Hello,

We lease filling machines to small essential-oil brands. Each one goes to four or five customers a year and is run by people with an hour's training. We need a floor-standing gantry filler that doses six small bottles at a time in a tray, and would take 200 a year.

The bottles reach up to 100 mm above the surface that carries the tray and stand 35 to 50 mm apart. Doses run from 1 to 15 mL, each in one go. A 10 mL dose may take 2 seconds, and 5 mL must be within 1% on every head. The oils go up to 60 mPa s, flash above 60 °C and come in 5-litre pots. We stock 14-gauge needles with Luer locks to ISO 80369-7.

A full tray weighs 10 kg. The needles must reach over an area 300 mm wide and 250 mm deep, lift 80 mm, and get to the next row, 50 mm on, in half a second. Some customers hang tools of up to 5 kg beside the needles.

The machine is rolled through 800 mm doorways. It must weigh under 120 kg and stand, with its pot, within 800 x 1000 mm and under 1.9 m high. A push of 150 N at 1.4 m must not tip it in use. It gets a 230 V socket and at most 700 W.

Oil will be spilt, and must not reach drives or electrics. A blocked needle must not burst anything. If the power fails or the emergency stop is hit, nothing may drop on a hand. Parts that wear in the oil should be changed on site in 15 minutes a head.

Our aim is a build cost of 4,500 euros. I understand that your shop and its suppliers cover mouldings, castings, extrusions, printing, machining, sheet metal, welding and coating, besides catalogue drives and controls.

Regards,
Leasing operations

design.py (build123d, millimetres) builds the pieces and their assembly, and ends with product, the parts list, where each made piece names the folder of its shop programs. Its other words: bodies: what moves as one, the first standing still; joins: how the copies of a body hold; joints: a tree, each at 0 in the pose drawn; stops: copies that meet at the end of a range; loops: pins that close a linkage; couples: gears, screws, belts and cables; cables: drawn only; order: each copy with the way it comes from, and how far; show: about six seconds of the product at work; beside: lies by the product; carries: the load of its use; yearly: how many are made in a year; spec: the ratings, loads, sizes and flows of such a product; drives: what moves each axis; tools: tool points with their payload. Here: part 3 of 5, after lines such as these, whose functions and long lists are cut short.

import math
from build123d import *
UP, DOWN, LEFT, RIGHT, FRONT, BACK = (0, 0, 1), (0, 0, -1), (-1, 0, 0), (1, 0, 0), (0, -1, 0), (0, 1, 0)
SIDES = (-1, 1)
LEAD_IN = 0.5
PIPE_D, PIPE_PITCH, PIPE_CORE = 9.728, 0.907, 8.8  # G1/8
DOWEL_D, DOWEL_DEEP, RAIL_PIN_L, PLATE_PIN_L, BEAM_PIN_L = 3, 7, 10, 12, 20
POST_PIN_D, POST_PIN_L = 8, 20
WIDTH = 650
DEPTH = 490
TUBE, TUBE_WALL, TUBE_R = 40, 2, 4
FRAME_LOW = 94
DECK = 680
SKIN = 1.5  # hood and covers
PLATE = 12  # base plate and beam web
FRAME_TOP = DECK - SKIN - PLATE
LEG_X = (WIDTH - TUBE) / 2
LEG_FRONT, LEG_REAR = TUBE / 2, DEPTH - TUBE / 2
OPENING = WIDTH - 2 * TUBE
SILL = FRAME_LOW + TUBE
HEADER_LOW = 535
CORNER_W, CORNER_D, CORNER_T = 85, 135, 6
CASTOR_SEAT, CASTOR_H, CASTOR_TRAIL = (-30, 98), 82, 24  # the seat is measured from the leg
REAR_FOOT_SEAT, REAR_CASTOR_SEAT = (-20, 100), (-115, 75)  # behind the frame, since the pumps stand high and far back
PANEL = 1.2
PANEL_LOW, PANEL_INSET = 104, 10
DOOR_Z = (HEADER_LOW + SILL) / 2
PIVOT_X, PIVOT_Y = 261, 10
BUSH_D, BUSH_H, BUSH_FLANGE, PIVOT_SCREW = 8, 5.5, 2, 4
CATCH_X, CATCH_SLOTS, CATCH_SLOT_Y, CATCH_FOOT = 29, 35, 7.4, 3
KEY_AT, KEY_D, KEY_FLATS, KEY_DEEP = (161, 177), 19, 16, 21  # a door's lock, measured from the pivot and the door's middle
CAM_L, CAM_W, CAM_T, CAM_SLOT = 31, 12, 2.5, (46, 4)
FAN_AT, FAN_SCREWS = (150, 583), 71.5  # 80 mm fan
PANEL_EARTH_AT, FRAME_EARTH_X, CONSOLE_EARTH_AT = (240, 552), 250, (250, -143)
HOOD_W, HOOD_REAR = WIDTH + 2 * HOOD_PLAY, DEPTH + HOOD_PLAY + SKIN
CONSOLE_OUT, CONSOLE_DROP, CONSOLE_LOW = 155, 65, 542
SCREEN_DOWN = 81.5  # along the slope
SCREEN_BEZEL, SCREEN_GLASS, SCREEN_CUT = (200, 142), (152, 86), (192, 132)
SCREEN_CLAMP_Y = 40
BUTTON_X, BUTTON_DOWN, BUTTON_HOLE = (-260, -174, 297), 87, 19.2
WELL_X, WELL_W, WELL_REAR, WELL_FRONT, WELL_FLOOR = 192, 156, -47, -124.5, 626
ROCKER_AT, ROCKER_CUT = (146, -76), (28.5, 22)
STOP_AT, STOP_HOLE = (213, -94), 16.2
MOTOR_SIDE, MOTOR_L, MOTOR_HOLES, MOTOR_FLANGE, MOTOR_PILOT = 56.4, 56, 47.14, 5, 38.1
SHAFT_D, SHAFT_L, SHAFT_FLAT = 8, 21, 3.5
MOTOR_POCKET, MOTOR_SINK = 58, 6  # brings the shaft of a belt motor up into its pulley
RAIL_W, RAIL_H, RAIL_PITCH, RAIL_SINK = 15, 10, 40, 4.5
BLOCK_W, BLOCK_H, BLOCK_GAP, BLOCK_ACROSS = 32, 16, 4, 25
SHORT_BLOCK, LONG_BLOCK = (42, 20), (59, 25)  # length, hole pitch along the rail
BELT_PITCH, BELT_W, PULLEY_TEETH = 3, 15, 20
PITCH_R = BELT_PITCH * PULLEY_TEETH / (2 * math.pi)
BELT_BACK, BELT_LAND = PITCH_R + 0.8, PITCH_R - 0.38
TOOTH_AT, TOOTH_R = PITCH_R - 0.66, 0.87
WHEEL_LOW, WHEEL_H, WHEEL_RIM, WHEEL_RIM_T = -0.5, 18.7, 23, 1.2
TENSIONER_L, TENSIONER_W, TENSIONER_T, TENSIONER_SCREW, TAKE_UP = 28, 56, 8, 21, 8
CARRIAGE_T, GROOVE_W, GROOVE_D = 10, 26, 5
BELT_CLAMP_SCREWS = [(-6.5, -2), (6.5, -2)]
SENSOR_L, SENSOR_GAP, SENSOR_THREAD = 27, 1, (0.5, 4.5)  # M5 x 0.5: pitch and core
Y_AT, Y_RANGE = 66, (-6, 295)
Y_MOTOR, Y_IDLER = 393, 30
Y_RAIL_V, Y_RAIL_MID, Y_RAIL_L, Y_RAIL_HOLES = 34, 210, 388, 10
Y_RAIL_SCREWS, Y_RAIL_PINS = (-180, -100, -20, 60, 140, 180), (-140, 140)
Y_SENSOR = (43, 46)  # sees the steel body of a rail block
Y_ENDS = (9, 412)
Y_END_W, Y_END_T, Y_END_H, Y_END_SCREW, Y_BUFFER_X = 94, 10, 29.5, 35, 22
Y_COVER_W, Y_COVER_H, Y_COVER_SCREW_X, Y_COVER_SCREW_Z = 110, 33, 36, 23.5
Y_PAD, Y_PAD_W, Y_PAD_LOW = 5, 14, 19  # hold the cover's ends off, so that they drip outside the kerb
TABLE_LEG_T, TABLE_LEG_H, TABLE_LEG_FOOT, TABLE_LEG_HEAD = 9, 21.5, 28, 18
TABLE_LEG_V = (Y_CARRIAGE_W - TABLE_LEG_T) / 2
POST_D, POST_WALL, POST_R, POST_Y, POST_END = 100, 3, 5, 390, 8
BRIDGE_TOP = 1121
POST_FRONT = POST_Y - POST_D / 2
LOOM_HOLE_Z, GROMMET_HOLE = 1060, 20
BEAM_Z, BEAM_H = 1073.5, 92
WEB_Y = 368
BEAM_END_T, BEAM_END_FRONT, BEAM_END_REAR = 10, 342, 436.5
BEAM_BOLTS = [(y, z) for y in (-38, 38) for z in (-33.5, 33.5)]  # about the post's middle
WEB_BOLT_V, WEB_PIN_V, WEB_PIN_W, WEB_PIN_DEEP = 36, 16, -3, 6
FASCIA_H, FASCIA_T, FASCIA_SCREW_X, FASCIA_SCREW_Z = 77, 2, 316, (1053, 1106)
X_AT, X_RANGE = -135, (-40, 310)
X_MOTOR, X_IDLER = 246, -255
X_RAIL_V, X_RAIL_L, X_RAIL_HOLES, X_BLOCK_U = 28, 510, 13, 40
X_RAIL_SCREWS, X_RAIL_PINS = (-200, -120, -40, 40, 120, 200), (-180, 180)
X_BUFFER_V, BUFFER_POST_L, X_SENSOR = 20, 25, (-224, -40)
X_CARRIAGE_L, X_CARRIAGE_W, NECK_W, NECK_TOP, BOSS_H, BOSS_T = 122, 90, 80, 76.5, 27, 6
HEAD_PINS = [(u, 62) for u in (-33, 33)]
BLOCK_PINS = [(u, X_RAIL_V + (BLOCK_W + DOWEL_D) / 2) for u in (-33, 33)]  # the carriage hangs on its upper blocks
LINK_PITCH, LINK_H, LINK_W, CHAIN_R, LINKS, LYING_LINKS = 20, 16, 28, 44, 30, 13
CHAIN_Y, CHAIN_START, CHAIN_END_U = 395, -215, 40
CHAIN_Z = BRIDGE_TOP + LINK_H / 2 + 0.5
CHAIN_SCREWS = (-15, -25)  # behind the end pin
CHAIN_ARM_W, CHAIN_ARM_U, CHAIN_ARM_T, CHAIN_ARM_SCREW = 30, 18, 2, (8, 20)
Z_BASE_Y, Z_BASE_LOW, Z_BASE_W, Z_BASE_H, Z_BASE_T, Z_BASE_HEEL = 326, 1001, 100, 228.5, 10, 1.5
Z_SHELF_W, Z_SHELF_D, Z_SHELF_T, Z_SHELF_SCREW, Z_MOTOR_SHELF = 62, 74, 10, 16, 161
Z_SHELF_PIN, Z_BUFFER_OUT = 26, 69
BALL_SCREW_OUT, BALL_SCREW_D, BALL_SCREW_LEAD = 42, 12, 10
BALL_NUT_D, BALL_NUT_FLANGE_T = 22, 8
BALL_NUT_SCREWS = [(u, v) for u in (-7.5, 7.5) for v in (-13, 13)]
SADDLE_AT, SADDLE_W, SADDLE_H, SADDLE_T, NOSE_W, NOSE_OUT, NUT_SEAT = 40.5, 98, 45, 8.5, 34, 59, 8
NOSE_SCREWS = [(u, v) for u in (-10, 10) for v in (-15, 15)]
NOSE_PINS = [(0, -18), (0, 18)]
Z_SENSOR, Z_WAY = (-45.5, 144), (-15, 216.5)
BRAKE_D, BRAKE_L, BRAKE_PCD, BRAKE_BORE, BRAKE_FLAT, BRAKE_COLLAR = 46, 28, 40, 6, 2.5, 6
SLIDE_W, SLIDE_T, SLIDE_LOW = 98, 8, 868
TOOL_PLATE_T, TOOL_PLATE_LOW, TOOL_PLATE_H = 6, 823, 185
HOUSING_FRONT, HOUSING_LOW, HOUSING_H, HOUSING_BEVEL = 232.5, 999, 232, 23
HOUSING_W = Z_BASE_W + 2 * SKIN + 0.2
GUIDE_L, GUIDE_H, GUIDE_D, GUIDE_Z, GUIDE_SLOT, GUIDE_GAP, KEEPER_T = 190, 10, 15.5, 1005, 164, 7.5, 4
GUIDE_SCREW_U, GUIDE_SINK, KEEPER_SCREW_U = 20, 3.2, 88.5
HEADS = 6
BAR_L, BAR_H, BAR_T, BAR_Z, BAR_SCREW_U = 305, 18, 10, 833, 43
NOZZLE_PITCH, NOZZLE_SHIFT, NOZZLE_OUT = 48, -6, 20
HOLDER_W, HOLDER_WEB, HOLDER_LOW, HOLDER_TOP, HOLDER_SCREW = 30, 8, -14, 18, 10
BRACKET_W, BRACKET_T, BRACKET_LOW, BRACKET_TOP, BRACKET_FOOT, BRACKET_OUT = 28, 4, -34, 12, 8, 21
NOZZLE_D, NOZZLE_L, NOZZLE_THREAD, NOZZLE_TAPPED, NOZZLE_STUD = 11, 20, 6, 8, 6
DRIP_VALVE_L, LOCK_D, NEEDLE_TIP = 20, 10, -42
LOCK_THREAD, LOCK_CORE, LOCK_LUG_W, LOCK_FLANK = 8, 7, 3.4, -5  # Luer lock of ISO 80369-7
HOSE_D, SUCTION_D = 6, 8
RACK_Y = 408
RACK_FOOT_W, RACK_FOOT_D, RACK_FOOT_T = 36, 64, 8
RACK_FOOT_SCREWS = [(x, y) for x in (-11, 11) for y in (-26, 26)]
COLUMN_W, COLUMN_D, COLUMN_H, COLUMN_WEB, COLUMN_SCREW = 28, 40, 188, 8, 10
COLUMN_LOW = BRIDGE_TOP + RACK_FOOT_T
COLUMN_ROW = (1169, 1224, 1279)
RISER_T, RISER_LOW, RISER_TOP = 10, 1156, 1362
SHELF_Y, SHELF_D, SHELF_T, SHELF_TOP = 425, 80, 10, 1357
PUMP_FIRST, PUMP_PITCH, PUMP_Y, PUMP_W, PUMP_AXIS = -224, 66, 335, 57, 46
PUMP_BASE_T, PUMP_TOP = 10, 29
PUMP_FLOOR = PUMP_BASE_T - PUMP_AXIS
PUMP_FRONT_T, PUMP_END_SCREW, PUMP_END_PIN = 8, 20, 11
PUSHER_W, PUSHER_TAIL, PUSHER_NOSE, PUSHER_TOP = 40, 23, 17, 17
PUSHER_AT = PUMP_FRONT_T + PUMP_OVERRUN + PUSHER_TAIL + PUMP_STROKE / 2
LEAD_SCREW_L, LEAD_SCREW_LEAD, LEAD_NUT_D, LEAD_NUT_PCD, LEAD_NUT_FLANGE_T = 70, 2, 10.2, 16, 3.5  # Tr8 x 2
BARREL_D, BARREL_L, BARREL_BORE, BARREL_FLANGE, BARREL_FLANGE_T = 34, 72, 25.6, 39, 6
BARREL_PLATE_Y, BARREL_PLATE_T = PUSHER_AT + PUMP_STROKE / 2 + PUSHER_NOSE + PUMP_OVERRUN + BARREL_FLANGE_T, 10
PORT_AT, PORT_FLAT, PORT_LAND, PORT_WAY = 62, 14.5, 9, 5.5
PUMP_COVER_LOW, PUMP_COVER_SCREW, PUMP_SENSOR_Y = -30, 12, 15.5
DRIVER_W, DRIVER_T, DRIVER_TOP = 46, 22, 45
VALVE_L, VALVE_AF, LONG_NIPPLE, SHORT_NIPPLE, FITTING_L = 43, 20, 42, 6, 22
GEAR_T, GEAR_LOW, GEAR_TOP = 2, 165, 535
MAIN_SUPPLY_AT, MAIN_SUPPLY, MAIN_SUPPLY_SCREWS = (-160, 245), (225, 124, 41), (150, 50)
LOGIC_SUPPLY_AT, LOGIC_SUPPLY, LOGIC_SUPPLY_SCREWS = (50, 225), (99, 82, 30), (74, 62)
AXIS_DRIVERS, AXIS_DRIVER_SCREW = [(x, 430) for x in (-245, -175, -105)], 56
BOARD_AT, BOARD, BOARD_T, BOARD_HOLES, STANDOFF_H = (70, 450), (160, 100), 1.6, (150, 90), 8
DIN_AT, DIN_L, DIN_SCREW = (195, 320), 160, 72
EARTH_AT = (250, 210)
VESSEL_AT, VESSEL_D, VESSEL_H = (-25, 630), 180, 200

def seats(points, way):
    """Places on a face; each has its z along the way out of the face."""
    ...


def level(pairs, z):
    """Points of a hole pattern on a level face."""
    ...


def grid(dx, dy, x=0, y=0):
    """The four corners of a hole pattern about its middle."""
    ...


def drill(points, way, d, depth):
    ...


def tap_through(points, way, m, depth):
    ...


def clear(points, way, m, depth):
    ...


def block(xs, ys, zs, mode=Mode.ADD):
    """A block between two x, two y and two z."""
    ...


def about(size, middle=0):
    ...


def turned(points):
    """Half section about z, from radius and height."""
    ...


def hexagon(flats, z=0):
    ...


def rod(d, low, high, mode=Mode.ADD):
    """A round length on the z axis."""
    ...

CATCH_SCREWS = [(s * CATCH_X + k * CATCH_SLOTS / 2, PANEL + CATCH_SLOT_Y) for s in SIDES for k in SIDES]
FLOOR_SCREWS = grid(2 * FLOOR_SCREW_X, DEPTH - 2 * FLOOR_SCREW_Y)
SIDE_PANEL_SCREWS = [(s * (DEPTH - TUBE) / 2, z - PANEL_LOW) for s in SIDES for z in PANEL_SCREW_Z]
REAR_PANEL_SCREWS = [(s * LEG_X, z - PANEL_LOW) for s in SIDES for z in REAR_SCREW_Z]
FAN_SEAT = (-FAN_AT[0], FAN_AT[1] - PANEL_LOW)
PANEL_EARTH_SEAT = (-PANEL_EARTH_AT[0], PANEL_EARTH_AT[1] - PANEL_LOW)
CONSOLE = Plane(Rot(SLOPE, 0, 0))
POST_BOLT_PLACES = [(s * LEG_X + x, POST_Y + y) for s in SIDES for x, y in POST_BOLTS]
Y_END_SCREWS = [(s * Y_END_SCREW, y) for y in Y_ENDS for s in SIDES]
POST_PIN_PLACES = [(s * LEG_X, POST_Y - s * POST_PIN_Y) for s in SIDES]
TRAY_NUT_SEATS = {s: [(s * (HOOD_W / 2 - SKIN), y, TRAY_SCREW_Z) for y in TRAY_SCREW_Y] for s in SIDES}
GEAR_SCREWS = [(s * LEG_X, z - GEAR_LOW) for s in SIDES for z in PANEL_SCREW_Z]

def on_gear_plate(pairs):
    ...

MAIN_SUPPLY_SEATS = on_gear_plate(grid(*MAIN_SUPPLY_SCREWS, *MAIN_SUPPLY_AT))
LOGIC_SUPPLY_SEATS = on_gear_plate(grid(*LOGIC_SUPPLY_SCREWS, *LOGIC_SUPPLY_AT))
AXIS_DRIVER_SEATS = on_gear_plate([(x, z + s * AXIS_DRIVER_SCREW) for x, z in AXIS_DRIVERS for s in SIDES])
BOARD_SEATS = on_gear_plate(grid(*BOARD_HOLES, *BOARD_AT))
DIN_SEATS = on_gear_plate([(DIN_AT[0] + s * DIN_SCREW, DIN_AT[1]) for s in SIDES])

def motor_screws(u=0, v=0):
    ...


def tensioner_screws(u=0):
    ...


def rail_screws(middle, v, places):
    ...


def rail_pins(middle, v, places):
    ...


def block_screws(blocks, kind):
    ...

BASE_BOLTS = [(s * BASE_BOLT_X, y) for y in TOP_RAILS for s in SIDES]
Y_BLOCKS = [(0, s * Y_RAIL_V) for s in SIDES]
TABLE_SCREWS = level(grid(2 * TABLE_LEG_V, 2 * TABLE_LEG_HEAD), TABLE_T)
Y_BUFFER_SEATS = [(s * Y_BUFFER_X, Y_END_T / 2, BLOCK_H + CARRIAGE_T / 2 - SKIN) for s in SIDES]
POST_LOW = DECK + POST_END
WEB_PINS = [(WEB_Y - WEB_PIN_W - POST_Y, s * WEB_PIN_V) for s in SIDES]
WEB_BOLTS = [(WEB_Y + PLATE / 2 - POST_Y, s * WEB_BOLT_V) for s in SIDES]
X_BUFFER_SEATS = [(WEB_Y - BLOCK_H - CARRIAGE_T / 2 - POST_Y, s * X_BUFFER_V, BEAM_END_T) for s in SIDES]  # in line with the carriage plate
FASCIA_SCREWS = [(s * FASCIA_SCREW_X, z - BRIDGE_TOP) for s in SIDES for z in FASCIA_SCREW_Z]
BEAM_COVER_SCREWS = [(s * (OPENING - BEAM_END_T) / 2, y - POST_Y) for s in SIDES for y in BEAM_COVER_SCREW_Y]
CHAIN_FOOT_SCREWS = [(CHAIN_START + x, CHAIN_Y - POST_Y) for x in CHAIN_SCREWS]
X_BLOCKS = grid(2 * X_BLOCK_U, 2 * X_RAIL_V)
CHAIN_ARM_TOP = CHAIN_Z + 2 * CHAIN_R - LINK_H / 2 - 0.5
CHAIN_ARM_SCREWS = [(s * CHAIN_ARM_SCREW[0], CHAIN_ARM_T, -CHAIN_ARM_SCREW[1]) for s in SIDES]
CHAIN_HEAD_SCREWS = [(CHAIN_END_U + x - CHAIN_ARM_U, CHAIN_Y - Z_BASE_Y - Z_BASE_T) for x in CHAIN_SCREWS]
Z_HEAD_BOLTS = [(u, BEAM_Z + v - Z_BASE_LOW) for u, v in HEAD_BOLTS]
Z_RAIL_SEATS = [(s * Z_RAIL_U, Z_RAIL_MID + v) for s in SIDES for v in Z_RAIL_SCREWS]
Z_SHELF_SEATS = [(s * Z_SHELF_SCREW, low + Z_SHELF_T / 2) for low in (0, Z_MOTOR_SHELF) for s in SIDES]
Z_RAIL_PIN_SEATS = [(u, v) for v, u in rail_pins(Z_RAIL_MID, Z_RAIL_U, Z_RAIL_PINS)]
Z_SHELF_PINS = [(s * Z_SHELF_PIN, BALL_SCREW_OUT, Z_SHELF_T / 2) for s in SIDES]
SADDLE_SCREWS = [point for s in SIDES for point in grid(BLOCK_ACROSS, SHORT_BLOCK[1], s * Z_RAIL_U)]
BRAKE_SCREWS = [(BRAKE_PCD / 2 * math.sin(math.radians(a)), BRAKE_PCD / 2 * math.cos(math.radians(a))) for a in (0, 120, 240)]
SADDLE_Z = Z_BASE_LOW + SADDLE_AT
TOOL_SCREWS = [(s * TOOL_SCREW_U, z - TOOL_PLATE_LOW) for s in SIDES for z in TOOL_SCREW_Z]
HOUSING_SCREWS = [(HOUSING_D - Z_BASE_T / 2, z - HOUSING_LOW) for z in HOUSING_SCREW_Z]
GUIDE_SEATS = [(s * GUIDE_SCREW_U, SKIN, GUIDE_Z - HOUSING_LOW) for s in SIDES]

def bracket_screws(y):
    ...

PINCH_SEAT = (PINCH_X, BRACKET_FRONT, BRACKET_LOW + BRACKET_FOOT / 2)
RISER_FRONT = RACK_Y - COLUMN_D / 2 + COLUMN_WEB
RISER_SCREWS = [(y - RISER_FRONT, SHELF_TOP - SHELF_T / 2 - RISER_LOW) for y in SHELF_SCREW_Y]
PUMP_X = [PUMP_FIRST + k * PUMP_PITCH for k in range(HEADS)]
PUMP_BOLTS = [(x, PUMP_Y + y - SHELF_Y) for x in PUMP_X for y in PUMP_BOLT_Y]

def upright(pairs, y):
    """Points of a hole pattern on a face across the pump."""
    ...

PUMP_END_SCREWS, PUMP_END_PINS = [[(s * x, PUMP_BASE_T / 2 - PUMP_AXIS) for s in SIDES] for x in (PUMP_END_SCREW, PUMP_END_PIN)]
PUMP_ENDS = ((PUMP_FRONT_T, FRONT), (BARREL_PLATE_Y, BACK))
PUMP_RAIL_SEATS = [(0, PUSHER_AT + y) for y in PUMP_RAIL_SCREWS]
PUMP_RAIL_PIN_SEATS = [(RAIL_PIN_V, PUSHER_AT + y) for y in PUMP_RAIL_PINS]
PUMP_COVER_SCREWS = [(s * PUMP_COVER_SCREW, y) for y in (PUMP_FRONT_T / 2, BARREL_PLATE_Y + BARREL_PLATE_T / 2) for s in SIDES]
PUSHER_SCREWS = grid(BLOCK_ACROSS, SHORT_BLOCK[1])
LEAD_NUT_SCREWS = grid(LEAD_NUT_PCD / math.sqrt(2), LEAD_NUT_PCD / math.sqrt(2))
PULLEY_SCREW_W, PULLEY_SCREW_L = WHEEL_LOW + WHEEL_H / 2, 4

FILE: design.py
def toothed_wheel(hole):
    with BuildPart() as wheel:
        with BuildSketch(Plane.XY.offset(WHEEL_LOW)):
            Circle(BELT_LAND - 0.01)
            with PolarLocations(TOOTH_AT, PULLEY_TEETH):
                Circle(TOOTH_R + 0.1, mode=Mode.SUBTRACT)
        extrude(amount=WHEEL_H)
        rod(WHEEL_RIM, WHEEL_LOW, WHEEL_LOW + WHEEL_RIM_T)
        rod(WHEEL_RIM, WHEEL_LOW + WHEEL_H - WHEEL_RIM_T, WHEEL_LOW + WHEEL_H)
        rod(hole, WHEEL_LOW, WHEEL_LOW + WHEEL_H, Mode.SUBTRACT)
    return wheel.part


def pulley_screw_seat(way, r):
    return way[0] * r, way[1] * r, PULLEY_SCREW_W


def make_pulley():
    """It has no hub: two set screws lie below its teeth."""
    with BuildPart() as pulley:
        add(toothed_wheel(SHAFT_D + 0.02))
        for way in (BACK, RIGHT):
            tap_through([pulley_screw_seat(way, PITCH_R)], way, 4, PITCH_R - SHAFT_FLAT + 0.5)
    return pulley.part


def make_idler():
    """The toothed wheel with the outer rings of its two bearings."""
    with BuildPart() as idler:
        add(toothed_wheel(7.7))
        for w in (WHEEL_LOW, WHEEL_LOW + WHEEL_H):
            rod(12, *about(0.8, w), Mode.SUBTRACT)
    return idler.part


def make_belt(span):
    """About the motor's axis, with the idler so far toward -x."""
    runs = [(-BELT_PITCH * k, s * TOOTH_AT) for k in range(round(span / BELT_PITCH) + 1) for s in SIDES]
    turns = [math.radians(360 / PULLEY_TEETH * k) for k in range(1, PULLEY_TEETH // 2)]
    wraps = [(x + s * TOOTH_AT * math.sin(a), TOOTH_AT * math.cos(a)) for x, s in ((0, 1), (-span, -1)) for a in turns]
    with BuildPart() as belt:
        with BuildSketch(Plane.XY.offset(WHEEL_LOW + (WHEEL_H - BELT_W) / 2)):
            with Locations((-span / 2, 0)):
                SlotCenterToCenter(span, 2 * BELT_BACK)
                SlotCenterToCenter(span, 2 * BELT_LAND, mode=Mode.SUBTRACT)
            with Locations(*runs, *wraps):
                Circle(TOOTH_R)
        extrude(amount=BELT_W)
    return belt.part


def rail_section(play=0):
    w, waist = RAIL_W / 2 + play, 6.3 + play
    with BuildSketch(Plane.YZ) as section:
        Polygon((0, 0), (w, 0), (w, 4.5), (waist, 5.8), (waist, 6.8), (w, 8), (w, RAIL_H + play), (0, RAIL_H + play), align=None)
        mirror(about=Plane.YZ)
    return section.sketch


def make_rail(length, holes):
    """Screwed from above."""
    with BuildPart() as rail:
        extrude(rail_section(), amount=length / 2, both=True)
        with Locations((0, 0, RAIL_H)):
            with GridLocations(RAIL_PITCH, 0, holes, 1):
                CounterBoreHole(1.75, 3, RAIL_SINK)
    return rail.part


def make_tapped_rail(length, places):
    """Screwed from below."""
    with BuildPart() as rail:
        extrude(rail_section(), amount=length / 2, both=True)
        drill([(u, 0, 0) for u in places], DOWN, 4, 7)
    return rail.part


def make_rail_block(kind):
    length, pitch = kind
    with BuildPart() as runner:
        block(about(length - 15), about(BLOCK_W), (BLOCK_GAP, BLOCK_H))
        block(about(length), about(BLOCK_W - 1), (BLOCK_GAP, BLOCK_H - 0.6))  # end caps and seals
        extrude(rail_section(0.05), amount=length, both=True, mode=Mode.SUBTRACT)
        drill(level(grid(pitch, BLOCK_ACROSS), BLOCK_H), UP, 3, 4.5)
    return runner.part


def make_ball_screw():
    """The Z motor's own shaft; z = 0 is the motor's flange."""
    foot = Z_MOTOR_SHELF + Z_SHELF_T
    end = foot + BRAKE_L + BRAKE_COLLAR + 1
    with BuildPart() as screw:
        rod(SHAFT_D, -19.9, 3)
        rod(BALL_SCREW_D, 3, Z_MOTOR_SHELF - 0.5)
        rod(8, Z_MOTOR_SHELF - 0.5, Z_MOTOR_SHELF + 8)  # for a 608 bearing
        rod(BRAKE_BORE, Z_MOTOR_SHELF + 8, end)
        chamfer(screw.edges().group_by(Axis.Z)[-1], LEAD_IN)
        block((BRAKE_FLAT, BRAKE_BORE), about(BRAKE_BORE), (foot + BRAKE_L, end), Mode.SUBTRACT)  # for the brake's set screw
    return screw.part


def make_brake():
    """Flange and coil body, with the rim of the friction disc between them; z = 0 is the face that is screwed on."""
    with BuildPart() as brake:
        rod(BRAKE_D, 0, 3)
        rod(BRAKE_D - 1.5, 3, 7)
        rod(BRAKE_D, 7, BRAKE_L)
        rod(11, 0, BRAKE_L, Mode.SUBTRACT)
        drill(level(BRAKE_SCREWS, BRAKE_L), UP, 3.2, BRAKE_L)
    return brake.part


BRAKE_SCREW_AT = BRAKE_L + 0.5 + BRAKE_COLLAR / 2


def make_brake_rotor():
    with BuildPart() as rotor:
        rod(10.8, 3, BRAKE_L + 0.5)
        rod(15, *about(BRAKE_COLLAR, BRAKE_SCREW_AT))
        rod(BRAKE_BORE + 0.02, 0, 2 * BRAKE_L, Mode.SUBTRACT)
        tap_through([(7.5, 0, BRAKE_SCREW_AT)], RIGHT, 3, 7.5)
    return rotor.part


def make_ball_nut():
    with BuildPart() as nut:
        with BuildSketch():
            Circle(18.5)
            Rectangle(26, 40, mode=Mode.INTERSECT)
        extrude(amount=BALL_NUT_FLANGE_T)
        rod(BALL_NUT_D, -28, 0)
        rod(BALL_SCREW_D + 0.1, -28, BALL_NUT_FLANGE_T, Mode.SUBTRACT)
        tap_through(level(BALL_NUT_SCREWS, BALL_NUT_FLANGE_T), UP, 3, BALL_NUT_FLANGE_T)
    return nut.part


def make_lead_screw():
    with BuildPart() as screw:
        rod(SHAFT_D, -19.9, LEAD_SCREW_L)
        chamfer(screw.edges().group_by(Axis.Z)[-1], 1)
    return screw.part


def make_lead_nut():
    with BuildPart() as nut:
        rod(22, -LEAD_NUT_FLANGE_T, 0)
        rod(LEAD_NUT_D, 0, 11.5)
        rod(SHAFT_D + 0.1, -LEAD_NUT_FLANGE_T, 11.5, Mode.SUBTRACT)
        clear(level(LEAD_NUT_SCREWS, -LEAD_NUT_FLANGE_T), DOWN, 3, LEAD_NUT_FLANGE_T)
    return nut.part


def make_pump_driver():
    """The finned driver on the back of a pump motor, in the pump's axes."""
    face = -MOTOR_L - DRIVER_T
    with BuildPart() as driver:
        with BuildSketch(Plane.XZ.offset(MOTOR_L)):
            with Locations((0, DRIVER_TOP)):
                RectangleRounded(DRIVER_W, DRIVER_TOP + PUMP_TOP, 2, align=(Align.CENTER, Align.MAX))
        extrude(amount=DRIVER_T)
        with BuildSketch(Plane.XZ.offset(-face)):
            with Locations((0, 5)):
                with GridLocations(6, 0, 7, 1):
                    Rectangle(3, 60)
        extrude(amount=-4, mode=Mode.SUBTRACT)
    return driver.part


def make_driver_plug():
    with BuildPart() as plug:
        y = -MOTOR_L - DRIVER_T / 2
        block(about(38), about(11, y), (DRIVER_TOP, DRIVER_TOP + 9))
        drill([(x, y, DRIVER_TOP + 9) for x in range(-15, 16, 5)], UP, 2.8, 1.5)
    return plug.part


def make_nipple(length):
    """G1/8 at both ends; the length is between its shoulders."""
    with BuildPart() as nipple:
        extrude(hexagon(14), amount=SHORT_NIPPLE)
        rod(13, 0, length)
        rod(PIPE_D, -7, length + 7)
        rod(5, -7, length + 7, Mode.SUBTRACT)
    return nipple.part


def make_check_valve():
    """Oil passes toward +z."""
    with BuildPart() as valve:
        rod(VALVE_AF, 0, VALVE_L)
        extrude(hexagon(VALVE_AF, VALVE_L), amount=-20)
        rod(5, 0, VALVE_L, Mode.SUBTRACT)
        rod(PIPE_D, 0, 9, Mode.SUBTRACT)
        rod(PIPE_D, VALVE_L - 9, VALVE_L, Mode.SUBTRACT)
    return valve.part


def make_hose_fitting(hose):
    with BuildPart() as fitting:
        rod(PIPE_D, -7, FITTING_L - 2)
        extrude(hexagon(14), amount=5)
        extrude(hexagon(hose + 6, FITTING_L), amount=-11)
        rod(hose - 2, -7, FITTING_L, Mode.SUBTRACT)
        rod(hose + 0.2, FITTING_L - 8, FITTING_L, Mode.SUBTRACT)
    return fitting.part


def make_drip_valve():
    """Oil passes toward -z; the nut on top grips the hose."""
    with BuildPart() as valve:
        rod(NOZZLE_THREAD, -NOZZLE_STUD, 0)
        extrude(hexagon(10), amount=7)
        rod(8, 7, DRIP_VALVE_L)
        extrude(hexagon(9, DRIP_VALVE_L), amount=-9)
        rod(3, -NOZZLE_STUD, DRIP_VALVE_L, Mode.SUBTRACT)
        rod(HOSE_D + 0.2, DRIP_VALVE_L - 7, DRIP_VALVE_L, Mode.SUBTRACT)
    return valve.part


LUER = [(2, -10), (2.21, -3)]  # 6% taper of ISO 80369-7, from its tip to the needle's mouth


def make_luer_lock():
    """z = 0 is its seat on the nozzle. The collar's two-start thread is drawn as a level groove with two ways in"""
    r, root, crest = NOZZLE_THREAD / 2, LOCK_THREAD / 2, LOCK_CORE / 2
    with BuildPart() as lock:
        revolve(turned([(1, LUER[0][1]), *LUER, (2.24, -2), (root, -2), (root, LOCK_FLANK), (crest, LOCK_FLANK), (crest, -BRACKET_FOOT),
                        (LOCK_D / 2, -BRACKET_FOOT), (LOCK_D / 2, 0), (r, 0), (r, NOZZLE_STUD), (1, NOZZLE_STUD)]))
        with BuildSketch(Plane.XY.offset(LOCK_FLANK)):
            Circle(root)
            Rectangle(LOCK_LUG_W + 0.4, LOCK_D, mode=Mode.INTERSECT)
            Circle(crest - 0.5, mode=Mode.SUBTRACT)
        extrude(amount=-BRACKET_FOOT - LOCK_FLANK, mode=Mode.SUBTRACT)
    return lock.part


def make_needle():
    """In the axes of its Luer lock."""
    mouth = LUER[1][1]
    with BuildPart() as needle:
        revolve(turned([(0.77, NEEDLE_TIP), (0.98, NEEDLE_TIP), (0.98, -17), (1.6, -17), (3.2, -14), (3.2, mouth), *reversed(LUER),
                        (2, -11), (0.77, -13)]))
        with BuildSketch(Plane.XY.offset(LOCK_FLANK)):  # two lugs
            Circle(LOCK_THREAD / 2 - 0.1)
            Rectangle(LOCK_D, LOCK_LUG_W, mode=Mode.INTERSECT)
            Circle(3, mode=Mode.SUBTRACT)
        extrude(amount=mouth - LOCK_FLANK)
        for side in SIDES:  # flats for the fingers
            block(about(8), (side * 2.7, side * 4), (-15, -9), Mode.SUBTRACT)
    return needle.part


def chain_cheeks(inner):
    """The pair of cheeks about a pin at the origin: the inner ones reach toward +x, the outer ones toward -x."""
    r, y = LINK_H / 2, LINK_W / 2
    for side in SIDES:
        span = (side * (y - 4), side * (y - 2.1)) if inner else (side * (y - 1.9), side * y)
        block((0, r + 3.8) if inner else (-r - 3.8, 0), span, about(LINK_H))
        with Locations(*seats([(0, sum(span) / 2, 0)], FRONT)):
            Cylinder(r, 1.9)
        with Locations(*seats([(0, side * (y - 1.5), 0)], FRONT)):
            Cylinder(2 if inner else 2.1, 3, mode=Mode.ADD if inner else Mode.SUBTRACT)
        web = (r + 0.2, r + 3.8) if inner else (-r - 3.8, -r - 0.2)
        block(web, (side * (y - 4), side * y), about(LINK_H))


def make_chain_link():
    with BuildPart() as outer:
        chain_cheeks(inner=False)
    with BuildPart() as link:
        chain_cheeks(inner=True)
        with Locations((LINK_PITCH, 0, 0)):
            add(outer.part)
        for side in SIDES:  # cross bars
            block((5, LINK_H / 2 + 3.8), about(LINK_W - 6), (side * (LINK_H / 2 - 1.5), side * LINK_H / 2))
    return link.part


def make_chain_end(inner):
    """The bracket at the chain's fixed end (outer cheeks) or moving end (inner cheeks, drawn upside down)."""
    way = 1 if inner else -1
    reach = (way * (LINK_H / 2 + 0.2), way * 30)
    with BuildPart() as end:
        chain_cheeks(inner)
        block(reach, about(LINK_W), (way * (LINK_H / 2 - 1.5), way * (LINK_H / 2 + 0.5)))
        for side in SIDES:
            block(reach, (side * (LINK_W / 2 - 2), side * LINK_W / 2), about(LINK_H))
        clear([(-way * x, 0, way * (LINK_H / 2 + 0.5)) for x in CHAIN_SCREWS], (0, 0, way), 3, 2)
    return end.part


# ------------------------------------------------------------------ where everything stands

def on(places, points, way, lift=0):
    """The seats of a hole pattern on each of several pieces, lifted out of the face or sunk into it."""
    return [place * seat * Pos(0, 0, lift) for place in places for seat in seats(points, way)]


def each(piece, places):
    return [place * piece for place in places]


FLAT = Rot(90, 0, 0)  # stands a flat drawing up, its face toward the front
AXIAL = Rot(-90, 0, 0)  # lays z toward the rear
OVER = Rot(180, 0, 0)
QUARTER, HALF = Rot(0, 0, 90), Rot(0, 0, 180)
MIDDLE = Pos(0, DEPTH / 2, 0)
HERE = [Location()]

FRONT_LEGS = [Pos(LEG_X, LEG_FRONT, FRAME_LOW), Pos(-LEG_X, LEG_FRONT, FRAME_LOW) * HALF]
REAR_LEGS = [Pos(LEG_X, LEG_REAR, FRAME_LOW), Pos(-LEG_X, LEG_REAR, FRAME_LOW) * HALF]
SILLS = [Pos(0, LEG_FRONT, SILL - TUBE / 2), Pos(0, LEG_REAR, SILL - TUBE / 2) * HALF]
LOWER_SIDE_RAILS = [MIDDLE * Pos(s * LEG_X, 0, SILL - TUBE / 2) * QUARTER for s in SIDES]
UPPER_SIDE_RAILS = [MIDDLE * Pos(s * LEG_X, 0, FRAME_TOP - TUBE / 2) * QUARTER for s in SIDES]
CORNER_PLATES, REAR_CORNER_PLATES = [[Pos(s * LEG_X, leg, FRAME_LOW - CORNER_T / 2) * Rot(0, 90 - 90 * s, 0) for s in SIDES]
                                     for leg in (LEG_FRONT, LEG_REAR)]
FEET = [Pos(s * (LEG_X + x), leg + y, 0) for leg, (x, y) in ((LEG_FRONT, (0, 0)), (LEG_REAR, REAR_FOOT_SEAT)) for s in SIDES]
FOOT_NUTS = [foot * Pos(0, 0, FRAME_LOW - CORNER_T) * OVER for foot in FEET]
CASTORS = [Pos(s * (LEG_X + x), leg + y, FRAME_LOW - CORNER_T)
           for leg, (x, y) in ((LEG_FRONT, CASTOR_SEAT), (LEG_REAR, REAR_CASTOR_SEAT)) for s in SIDES]
CASTOR_NUTS = [castor * Pos(0, 0, CORNER_T) * QUARTER for castor in CASTORS]
FLOOR = MIDDLE * Pos(0, 0, SILL)
SIDE_PANELS = [Plane((s * WIDTH / 2, DEPTH / 2, PANEL_LOW), x_dir=(0, s, 0), z_dir=(s, 0, 0)).location for s in SIDES]
REAR_PANEL = Plane((0, DEPTH, PANEL_LOW), x_dir=LEFT, z_dir=BACK).location
FAN = REAR_PANEL * Pos(*FAN_SEAT)
DOORS = [Pos(-PIVOT_X, PIVOT_Y, DOOR_Z), Pos(PIVOT_X, PIVOT_Y, DOOR_Z) * Rot(0, 180, 0)]
BUSHES = [Pos(s * PIVOT_X, PIVOT_Y, z) * turn for s in SIDES for z, turn in ((SILL, Rot(0, 0, 0)), (HEADER_LOW, OVER))]
CATCHES = [Pos(s * CATCH_X, PANEL, HEADER_LOW) * Rot(0, 180, 0) for s in SIDES]
DOOR_LOCKS = [door * Pos(KEY_AT[0], -PIVOT_Y, KEY_AT[1]) * FLAT for door in DOORS]
LOCK_NUTS = [place * Pos(0, 0, -PANEL) * OVER for place in DOOR_LOCKS]

HOOD = Pos(0, 0, DECK)
CONSOLE_FLOOR = Pos(0, 0, CONSOLE_LOW)
KERBS = [Pos(0, sum(Y_ENDS) / 2, DECK) * turn for turn in (Rot(0, 0, 0), HALF)]
CHEEKS = [Plane((x, 0, DECK), x_dir=BACK, z_dir=RIGHT).location for x in (-HOOD_W / 2 - SKIN, HOOD_W / 2)]
SCREEN = HOOD * CONSOLE.location * Pos(0, -SCREEN_DOWN)
SCREEN_CLAMPS = [SCREEN * turn * Pos((SCREEN_CUT[0] - 1) / 2, s * SCREEN_CLAMP_Y) for turn in (HALF, Rot(0, 0, 0)) for s in SIDES]
BUTTONS = [HOOD * CONSOLE.location * Pos(x, -BUTTON_DOWN) for x in BUTTON_X]
BUTTON_NUTS = [place * Pos(0, 0, -SKIN) * OVER for place in BUTTONS]
MAINS_SWITCH, STOP = Pos(*ROCKER_AT, WELL_FLOOR), Pos(*STOP_AT, WELL_FLOOR)

GEAR = Pos(0, DEPTH - TUBE - GEAR_T, GEAR_LOW) * FLAT
MAIN_SUPPLY_PLACE, LOGIC_SUPPLY_PLACE, DIN_RAIL, EARTH_STUD = [
    GEAR * Pos(*at) for at in on_gear_plate([MAIN_SUPPLY_AT, LOGIC_SUPPLY_AT, DIN_AT, EARTH_AT])]
EARTH_STUDS = [EARTH_STUD, REAR_PANEL * Pos(*PANEL_EARTH_SEAT) * OVER, Pos(*CONSOLE_EARTH_AT, CONSOLE_LOW + SKIN)]
FRAME_EARTH = Pos(FRAME_EARTH_X, TUBE, HEADER_LOW + TUBE / 2) * AXIAL
CONTROLLER = GEAR * Pos(*on_gear_plate([BOARD_AT])[0], STANDOFF_H)
AXIS_DRIVER_PLACES = [GEAR * Pos(*at) for at in on_gear_plate(AXIS_DRIVERS)]
VESSEL = Pos(*VESSEL_AT, 0)

Y_AXIS = Pos(0, 0, DECK - SKIN) * QUARTER
X_AXIS = Pos(0, WEB_Y, BEAM_Z) * FLAT
MOTORS = [Y_AXIS * Pos(Y_MOTOR, 0, MOTOR_SINK - PLATE), X_AXIS * Pos(X_MOTOR, 0, MOTOR_SINK - PLATE)]
PULLEYS = [Y_AXIS * Pos(Y_MOTOR, 0), X_AXIS * Pos(X_MOTOR, 0)]
TENSIONERS = [Y_AXIS * Pos(Y_IDLER, 0, -PLATE), X_AXIS * Pos(X_IDLER, 0, -PLATE)]
IDLERS = [place * Pos(0, 0, PLATE) for place in TENSIONERS]
Y_CARRIAGE, X_CARRIAGE = CARRIAGES = [Y_AXIS * Pos(Y_AT, 0, BLOCK_H), X_AXIS * Pos(X_AT, 0, BLOCK_H)]
TABLE_LEGS = [Y_CARRIAGE * Pos(0, s * TABLE_LEG_V, CARRIAGE_T) for s in SIDES]
TABLE = Pos(0, Y_AT, DECK - SKIN + BLOCK_H + CARRIAGE_T + TABLE_LEG_H)
Y_END_BLOCKS = [Pos(0, Y_ENDS[0], DECK), Pos(0, Y_ENDS[1], DECK) * HALF]
POSTS = [Pos(s * LEG_X, POST_Y, POST_LOW) for s in SIDES]
BEAM_ENDS = [Plane((s * OPENING / 2, POST_Y, BEAM_Z), x_dir=BACK, z_dir=(-s, 0, 0)).location for s in SIDES]
FASCIA = Pos(0, POST_FRONT, BRIDGE_TOP) * FLAT
BEAM_COVER, BEAM_PAN = Pos(0, POST_Y, BRIDGE_TOP), Pos(0, POST_Y, BEAM_Z - BEAM_H / 2 - SKIN)

Z_AXIS = Pos(X_AT, Z_BASE_Y, Z_BASE_LOW) * FLAT
BALL_SCREW_Y = Z_BASE_Y - BALL_SCREW_OUT
Z_FOOT = Pos(X_AT, BALL_SCREW_Y, Z_BASE_LOW)
Z_MOTOR = Z_FOOT * Pos(0, 0, Z_MOTOR_SHELF + Z_SHELF_T) * OVER
Z_PADS = [Pos(X_AT, Z_BASE_Y - Z_BUFFER_OUT, Z_BASE_LOW + Z_SHELF_T) * OVER, Pos(X_AT, Z_BASE_Y - Z_BUFFER_OUT, Z_BASE_LOW + Z_MOTOR_SHELF)]
SADDLE = Z_AXIS * Pos(0, SADDLE_AT, BLOCK_H)
BALL_NUT = Pos(X_AT, BALL_SCREW_Y, SADDLE_Z + NUT_SEAT)
BRAKE, BRAKE_ROTOR = Z_FOOT * Rot(0, 180, 0), Z_FOOT * OVER
SLIDE_PLATE = SADDLE * Pos(0, 0, NOSE_OUT)
SLIDE_FRONT = Z_BASE_Y - BLOCK_H - NOSE_OUT - SLIDE_T
TOOL_PLATE = Pos(X_AT, SLIDE_FRONT, TOOL_PLATE_LOW) * FLAT
BAR = Pos(X_AT, SLIDE_FRONT - TOOL_PLATE_T - BAR_T, BAR_Z)
HOLDERS = [BAR * Pos(NOZZLE_SHIFT + (k - (HEADS - 1) / 2) * NOZZLE_PITCH, 0) for k in range(HEADS)]
NOZZLES = [place * Pos(0, -NOZZLE_OUT, BRACKET_LOW + BRACKET_FOOT) for place in HOLDERS]
HOUSING = Pos(X_AT, HOUSING_FRONT, HOUSING_LOW)
HOUSING_CHEEKS = [HOUSING * Plane((x, 0, 0), x_dir=BACK, z_dir=RIGHT).location for x in (-HOUSING_W / 2, HOUSING_W / 2 - SKIN)]
GUIDE = Pos(X_AT, HOUSING_FRONT, GUIDE_Z) * FLAT
CHAIN_ARM = Pos(X_AT + CHAIN_ARM_U, Z_BASE_Y + Z_BASE_T, CHAIN_ARM_TOP)

RACK_FEET = [Pos(s * LEG_X, RACK_Y, BRIDGE_TOP) for s in SIDES]
COLUMNS = [place * Pos(0, 0, RACK_FOOT_T) for place in RACK_FEET]
RISERS = [Pos(s * LEG_X, RISER_FRONT, RISER_LOW) for s in SIDES]
SHELF = Pos(0, SHELF_Y, SHELF_TOP)
PUMP_Z = SHELF_TOP + PUMP_AXIS
PUMPS = [Pos(x, PUMP_Y, PUMP_Z) for x in PUMP_X]


def in_pumps(y=0, z=0, turn=Rot(0, 0, 0), x=0):
    return [pump * Pos(x, y, z) * turn for pump in PUMPS]


PORT_Y = BARREL_PLATE_Y + PORT_AT
INLET_Z, OUTLET_Z = -PORT_FLAT - LONG_NIPPLE - VALVE_L, PORT_FLAT + SHORT_NIPPLE + VALVE_L
SENSOR_W = BLOCK_GAP - SENSOR_GAP

SENSORS = ([Y_AXIS * Pos(*Y_SENSOR, SENSOR_W), X_AXIS * Pos(*X_SENSOR, SENSOR_W), Z_AXIS * Pos(*Z_SENSOR, SENSOR_W)]
           + in_pumps(PUMP_SENSOR_Y, PUSHER_TOP + SENSOR_GAP, OVER))  # a pump's sensor sees the pusher pass as the barrel fills
SENSOR_NUTS = (on([Y_AXIS], level([Y_SENSOR], -PLATE), DOWN) + on([X_AXIS], level([X_SENSOR], -PLATE), DOWN)
               + on([Z_AXIS], level([Z_SENSOR], -Z_BASE_T), DOWN)
               + in_pumps(PUMP_SENSOR_Y, PUMP_TOP + SKIN) + in_pumps(PUMP_SENSOR_Y, PUMP_TOP, OVER))


def solve(miss, low, high):
    """Where a rising function passes zero."""
    for _ in range(36):
        middle = (low + high) / 2
        low, high = (middle, high) if miss(middle) < 0 else (low, middle)
    return low


def chain_pins(travel):
    """x and z of the cable chain's pins with the X carriage moved so far."""
    def lay(straight):
        def point(s):
            a = min(max(s - straight, 0) / CHAIN_R, math.pi)
            return (CHAIN_START + min(s, straight) + CHAIN_R * math.sin(a) - max(s - straight - a * CHAIN_R, 0),
                    CHAIN_Z + CHAIN_R * (1 - math.cos(a)))
        pins, s = [point(0)], 0
        for _ in range(LINKS):
            s = solve(lambda t: math.dist(point(t), pins[-1]) - LINK_PITCH, s, s + 2 * LINK_PITCH)
            pins.append(point(s))
        return pins
    return lay(solve(lambda straight: lay(straight)[-1][0] - (X_AT + CHAIN_END_U + travel), 0, LINKS * LINK_PITCH))


def chain_slopes(travel):
    pins = chain_pins(travel)
    return [abs(math.degrees(math.atan2(b[1] - a[1], b[0] - a[0]))) for a, b in zip(pins, pins[1:])]


def chain_bends(travel):
    slopes = chain_slopes(travel)
    return [b - a for a, b in zip([0] + slopes, slopes)]


CHAIN_PINS = [(x, CHAIN_Y, z) for x, z in chain_pins(0)]
CHAIN_LINKS = [Pos(*pin) * Rot(0, -slope, 0) for pin, slope in zip(CHAIN_PINS, chain_slopes(0))]

FAN_NUT = on([FAN], level(grid(FAN_SCREWS, FAN_SCREWS), -25), DOWN)
STANDOFFS = on([GEAR], level(BOARD_SEATS, -GEAR_T), UP)
PLATE_NUTS = on([GEAR], level(AXIS_DRIVER_SEATS + DIN_SEATS, -GEAR_T), DOWN)
COVER_NUTS = (on([BEAM_COVER], level(CHAIN_FOOT_SCREWS, -SKIN), DOWN) + on([CHAIN_ARM], level(CHAIN_HEAD_SCREWS, -CHAIN_ARM_T), DOWN)
              + on([HOUSING], GUIDE_SEATS, BACK))
TRAY_NUTS = [seat for s in SIDES for seat in on([CONSOLE_FLOOR], TRAY_NUT_SEATS[s], (-s, 0, 0))]
BUFFER_POSTS = on(BEAM_ENDS, X_BUFFER_SEATS, UP)
BUFFERS = on(Y_END_BLOCKS, Y_BUFFER_SEATS, BACK) + [post * Pos(0, 0, BUFFER_POST_L) for post in BUFFER_POSTS]
POST_GROMMETS = on(POSTS, [(0, POST_D / 2, LOOM_HOLE_Z - POST_LOW)], BACK)
RAIL_GROMMETS = [seat for z, way in ((FRAME_TOP - TUBE, DOWN), (FRAME_TOP, UP)) for seat in seats([(s * LEG_X, POST_Y, z) for s in SIDES], way)]
FOOT_GROMMETS = on(POSTS, [(0, 0, -POST_END)], DOWN)
INLET_FITTINGS, HOSE_FITTINGS = in_pumps(PORT_Y, INLET_Z, OVER), in_pumps(PORT_Y, OUTLET_Z)

# Screws: standard, thread, length and seats. Those on carriages, motors, pulleys, pumps, pivots, lock cams and the fan get threadlocker, as do the plungers.
SCREWS = {
    "Floor screw": ("ISO7380", 4, 10, on([FLOOR], level(FLOOR_SCREWS, SKIN), UP)),
    "Side panel screw": ("ISO7380", 4, 10, on(SIDE_PANELS, level(SIDE_PANEL_SCREWS, PANEL), UP)),
    "Rear panel screw": ("ISO7380", 4, 10, on([REAR_PANEL], level(REAR_PANEL_SCREWS, PANEL), UP)),
    "Fan screw": ("ISO7380", 4, 30, on([FAN], level(grid(FAN_SCREWS, FAN_SCREWS), PANEL), UP)),
    "Pivot screw": ("ISO7380", PIVOT_SCREW, 16, on(BUSHES, [(0, 0, BUSH_H)], UP)),
    "Catch screw": ("ISO7380", 4, 12, on(HERE, level(CATCH_SCREWS, HEADER_LOW - CATCH_FOOT), DOWN)),
    "Cam screw": ("ISO7380", 4, 8, on(DOOR_LOCKS, [(0, 0, -KEY_DEEP - CAM_T)], DOWN)),
    "Base screw": ("ISO4762", 8, 12, on(HERE, level(BASE_BOLTS, FRAME_TOP - TUBE_WALL), DOWN)),
    "Post screw": ("ISO4762", 8, 25, on(HERE, level(POST_BOLT_PLACES, FRAME_TOP - TUBE_WALL), DOWN)),
    "Tray screw": ("ISO7380", 4, 8, [nut * Pos(0, 0, -2 * SKIN) * OVER for nut in TRAY_NUTS]),
    "Electrical plate screw": ("ISO7380", 4, 10, on([GEAR], level(GEAR_SCREWS, 0), UP)),
    "Motor supply screw": ("ISO7380", 4, 6, on([GEAR], level(MAIN_SUPPLY_SEATS, -GEAR_T), DOWN)),
    "Logic supply screw": ("ISO7380", 3, 5, on([GEAR], level(LOGIC_SUPPLY_SEATS, -GEAR_T), DOWN)),
    "Driver screw": ("ISO4762", 4, 8, on([GEAR], level(AXIS_DRIVER_SEATS, 3) + level(DIN_SEATS, 1), UP)),
    "Board screw": ("ISO7380", 3, 6, on([CONTROLLER], level(grid(*BOARD_HOLES), BOARD_T), UP)),
    "Earth stud": ("ISO7380", 5, 12, [stud * Pos(0, 0, -sheet) * OVER for stud, sheet in zip(EARTH_STUDS, (GEAR_T, PANEL, SKIN))]),
    "Earth screw": ("ISO7380", 5, 12, [FRAME_EARTH * Pos(0, 0, 1)]),
    "Y rail screw": ("ISO4762", 3, 12, on([Y_AXIS], level(rail_screws(Y_RAIL_MID, Y_RAIL_V, Y_RAIL_SCREWS), RAIL_H), UP, -RAIL_SINK)),
    "X rail screw": ("ISO4762", 3, 12, on([X_AXIS], level(rail_screws(0, X_RAIL_V, X_RAIL_SCREWS), RAIL_H), UP, -RAIL_SINK)),
    "Motor screw": ("ISO4762", 4, 10, on(MOTORS, level(motor_screws(), -MOTOR_FLANGE), DOWN)),
    "Pulley screw": ("ISO4026", 4, PULLEY_SCREW_L, [seat for pulley in PULLEYS for way in (BACK, RIGHT)
                                                    for seat in on([pulley], [pulley_screw_seat(way, SHAFT_FLAT + PULLEY_SCREW_L)], way)]),
    "Tensioner screw": ("ISO4762", 5, 16, on(TENSIONERS, level(tensioner_screws(), -TENSIONER_T), DOWN)),
    "Y block screw": ("ISO4762", 3, 10, on([Y_CARRIAGE], level(block_screws(Y_BLOCKS, LONG_BLOCK), CARRIAGE_T), UP, -3.5)),
    "X block screw": ("ISO4762", 3, 10, on([X_CARRIAGE], level(block_screws(X_BLOCKS, SHORT_BLOCK), CARRIAGE_T), UP, -3.5)),
    "Belt clamp screw": ("ISO10642", 3, 12, on(CARRIAGES, level(BELT_CLAMP_SCREWS, CARRIAGE_T), UP, -0.1)),
    "Table leg screw": ("ISO4762", 4, 20, on([Y_CARRIAGE], level(grid(2 * TABLE_LEG_FOOT, 2 * TABLE_LEG_V), 0), DOWN)),
    "Table screw": ("ISO10642", 4, 16, on([TABLE], TABLE_SCREWS, UP, -0.1)),
    "Y end screw": ("ISO4762", 5, 25, on(HERE, level(Y_END_SCREWS, FRAME_TOP), DOWN)),
    "Y cover screw": ("ISO7380", 4, 8, on(Y_END_BLOCKS, [(s * Y_COVER_SCREW_X, -Y_END_T / 2 - Y_PAD - SKIN, Y_COVER_SCREW_Z) for s in SIDES], FRONT)),
    "Web screw": ("ISO4762", 6, 16, on(BEAM_ENDS, level(WEB_BOLTS, 0), DOWN, -6.5)),
    "Beam screw": ("ISO4762", 5, 16, on(BEAM_ENDS, level(BEAM_BOLTS, BEAM_END_T), UP, -5.5)),
    "Fascia screw": ("ISO7380", 4, 10, on([FASCIA], level(FASCIA_SCREWS, FASCIA_T), UP)),
    "Beam cover screw": ("ISO7380", 4, 8, on([BEAM_COVER], level(BEAM_COVER_SCREWS, 0), UP) + on([BEAM_PAN], level(BEAM_COVER_SCREWS, 0), DOWN)),
    "Head screw": ("ISO4762", 5, 16, on([Z_AXIS], level(Z_HEAD_BOLTS, 0), UP, -5.5)),
    "Z rail screw": ("ISO4762", 4, 10, on([Z_AXIS], level(Z_RAIL_SEATS, -Z_BASE_T), DOWN, -5)),
    "Z plate screw": ("ISO4762", 5, 16, on([Z_AXIS], level(Z_SHELF_SEATS, -Z_BASE_T), DOWN, -5.5)),
    "Z motor screw": ("ISO4762", 5, 12, on([Z_MOTOR], level(motor_screws(), -MOTOR_FLANGE), DOWN)),
    "Saddle screw": ("ISO4762", 3, 12, on([SADDLE], level(SADDLE_SCREWS, SADDLE_T), UP)),
    "Ball nut screw": ("ISO4762", 3, 30, on([BALL_NUT], level(BALL_NUT_SCREWS, -NUT_SEAT - SADDLE_H / 2), DOWN, -5.5)),
    "Brake screw": ("ISO4762", 3, 35, on([BRAKE], level(BRAKE_SCREWS, BRAKE_L), UP)),
    "Brake hub screw": ("ISO4026", 3, 5, on([BRAKE_ROTOR], [(BRAKE_FLAT + 5, 0, BRAKE_SCREW_AT)], RIGHT)),
    "Slide screw": ("ISO4762", 5, 16, on([SLIDE_PLATE], level(NOSE_SCREWS, SLIDE_T), UP)),
    "Tool screw": ("ISO7380", 4, 12, on([TOOL_PLATE], level(TOOL_SCREWS, TOOL_PLATE_T), UP)),
    "Bar screw": ("ISO10642", 4, 16, on([BAR], [(s * BAR_SCREW_U, 0, 0) for s in SIDES], FRONT, -0.1)),
    "Holder screw": ("ISO4762", 4, 12, on(HOLDERS, [(s * HOLDER_SCREW, BAR_T / 2, BAR_H / 2 - 1) for s in SIDES], UP, 12)),
    "Bracket screw": ("ISO4762", 3, 10, on(HOLDERS, bracket_screws(-HOLDER_WEB - BRACKET_T), FRONT)),
    "Pinch screw": ("ISO4762", 3, 16, on(HOLDERS, [PINCH_SEAT], FRONT)),
    "Housing screw": ("ISO7380", 3, 8, [seat for s in SIDES for seat in on([HOUSING], [(s * HOUSING_W / 2, y, z) for y, z in HOUSING_SCREWS], (s, 0, 0))]),
    "Guide screw": ("ISO4762", 3, 8, on([GUIDE], [(s * GUIDE_SCREW_U, 0, GUIDE_D - GUIDE_GAP) for s in SIDES], UP, -GUIDE_SINK)),
    "Keeper screw": ("ISO4762", 4, 12, on([GUIDE], [(s * KEEPER_SCREW_U, 0, GUIDE_D + KEEPER_T) for s in SIDES], UP)),
    "Chain arm screw": ("ISO7380", 4, 10, on([CHAIN_ARM], CHAIN_ARM_SCREWS, BACK)),
    "Chain screw": ("ISO7380", 3, 6, on([BEAM_COVER], level(CHAIN_FOOT_SCREWS, 2), UP) + on([CHAIN_ARM], level(CHAIN_HEAD_SCREWS, 2), UP)),
    "Rack foot screw": ("ISO4762", 5, 16, on(RACK_FEET, level(RACK_FOOT_SCREWS, RACK_FOOT_T), UP)),
    "Column screw": ("ISO10642", 5, 20, on(RACK_FEET, [(0, s * COLUMN_SCREW, 0) for s in SIDES], DOWN, -0.1)),
    "Riser screw": ("ISO4762", 4, 12, on(COLUMNS, [(0, -COLUMN_D / 2, z - COLUMN_LOW) for z in COLUMN_ROW], FRONT, -4.5)),
    "Shelf screw": ("ISO4762", 5, 16, [seat for s, riser in zip(SIDES, RISERS) for seat in on([riser], [(s * RISER_T / 2, y, z) for y, z in RISER_SCREWS], (s, 0, 0), -5.5)]),
    "Pump screw": ("ISO4762", 5, 12, on([SHELF], level(PUMP_BOLTS, -SHELF_T), DOWN, -5.5)),
    "Pump motor screw": ("ISO4762", 4, 12, on(PUMPS, upright(motor_screws(), PUMP_FRONT_T), BACK)),
    "Pump plate screw": ("ISO4762", 4, 20, on(PUMPS, upright(PUMP_END_SCREWS, 0), FRONT)),
    "Pump rail screw": ("ISO4762", 4, 10, on(PUMPS, level(PUMP_RAIL_SEATS, -PUMP_AXIS), DOWN, -5)),
    "Barrel plate screw": ("ISO4762", 4, 20, on(PUMPS, upright(PUMP_END_SCREWS, BARREL_PLATE_Y + BARREL_PLATE_T), BACK)),
    "Pump cover screw": ("ISO7380", 4, 8, on(PUMPS, level(PUMP_COVER_SCREWS, PUMP_TOP + SKIN), UP)),
    "Pusher screw": ("ISO4762", 3, 35, on(in_pumps(PUSHER_AT), level(PUSHER_SCREWS, PUSHER_TOP), UP, -5.5)),
    "Lead nut screw": ("ISO7380", 3, 10, on(PUMPS, upright(LEAD_NUT_SCREWS, PUSHER_AT - PUSHER_TAIL - LEAD_NUT_FLANGE_T), FRONT)),
    "Barrel screw": ("ISO4026", 5, 10, in_pumps(BARREL_PLATE_Y + BARREL_PLATE_T / 2, BARREL_D / 2 + 10)),
}

# Dowels, in the same form, and the pieces that they are pressed into
DOWELS = {
    "Post pin": ("ISO2338", POST_PIN_D, POST_PIN_L, on(HERE, level(POST_PIN_PLACES, FRAME_TOP), UP)),
    "Y rail pin": ("ISO2338", DOWEL_D, RAIL_PIN_L, on([Y_AXIS], level(rail_pins(Y_RAIL_MID, Y_RAIL_V, Y_RAIL_PINS), 0), UP, -DOWEL_DEEP)),
    "Beam pin": ("ISO2338", DOWEL_D, BEAM_PIN_L, on(BEAM_ENDS, level(WEB_PINS, BEAM_END_T), UP, WEB_PIN_DEEP - BEAM_PIN_L)),
    "X rail pin": ("ISO2338", DOWEL_D, RAIL_PIN_L, on([X_AXIS], level(rail_pins(0, X_RAIL_V, X_RAIL_PINS), 0), UP, -DOWEL_DEEP)),
    "Block pin": ("ISO2338", DOWEL_D, RAIL_PIN_L, on([X_CARRIAGE], level(BLOCK_PINS, 0), DOWN, -DOWEL_DEEP)),
    "Head pin": ("ISO2338", DOWEL_D, PLATE_PIN_L, on([X_CARRIAGE], level(HEAD_PINS, CARRIAGE_T + BOSS_T), UP, -DOWEL_DEEP)),
    "Z rail pin": ("ISO2338", DOWEL_D, RAIL_PIN_L, on([Z_AXIS], level(Z_RAIL_PIN_SEATS, 0), UP, -DOWEL_DEEP)),
    "Z plate pin": ("ISO2338", DOWEL_D, PLATE_PIN_L, on([Z_FOOT, Z_FOOT * Pos(0, 0, Z_MOTOR_SHELF)], Z_SHELF_PINS, BACK, -DOWEL_DEEP)),
    "Nose pin": ("ISO2338", DOWEL_D, PLATE_PIN_L, on([SADDLE], level(NOSE_PINS, NOSE_OUT), UP, -DOWEL_DEEP)),
    "Pump rail pin": ("ISO2338", DOWEL_D, RAIL_PIN_L, on(PUMPS, level(PUMP_RAIL_PIN_SEATS, PUMP_FLOOR), UP, -DOWEL_DEEP)),
    "Pump plate pin": ("ISO2338", DOWEL_D, PLATE_PIN_L, [seat for pump in PUMPS for y, way in PUMP_ENDS
                                                         for seat in on([pump], upright(PUMP_END_PINS, y), way, -DOWEL_DEEP)]),
}
PUMP_BASES = [f"Pump base-{k + 1}" for k in range(HEADS)]
PINNED = {"Post pin": ["Base plate-1"], "Y rail pin": ["Base plate-1"], "Beam pin": ["Beam end-1", "Beam end-2"], "X rail pin": ["Beam web-1"],
          "Block pin": ["X carriage-1"], "Head pin": ["X carriage-1"], "Z rail pin": ["Z base-1"], "Nose pin": ["Saddle-1"],
          "Z plate pin": ["Z foot plate-1", "Z motor plate-1"], "Pump rail pin": PUMP_BASES, "Pump plate pin": PUMP_BASES}
FASTENERS = {**SCREWS, **DOWELS}
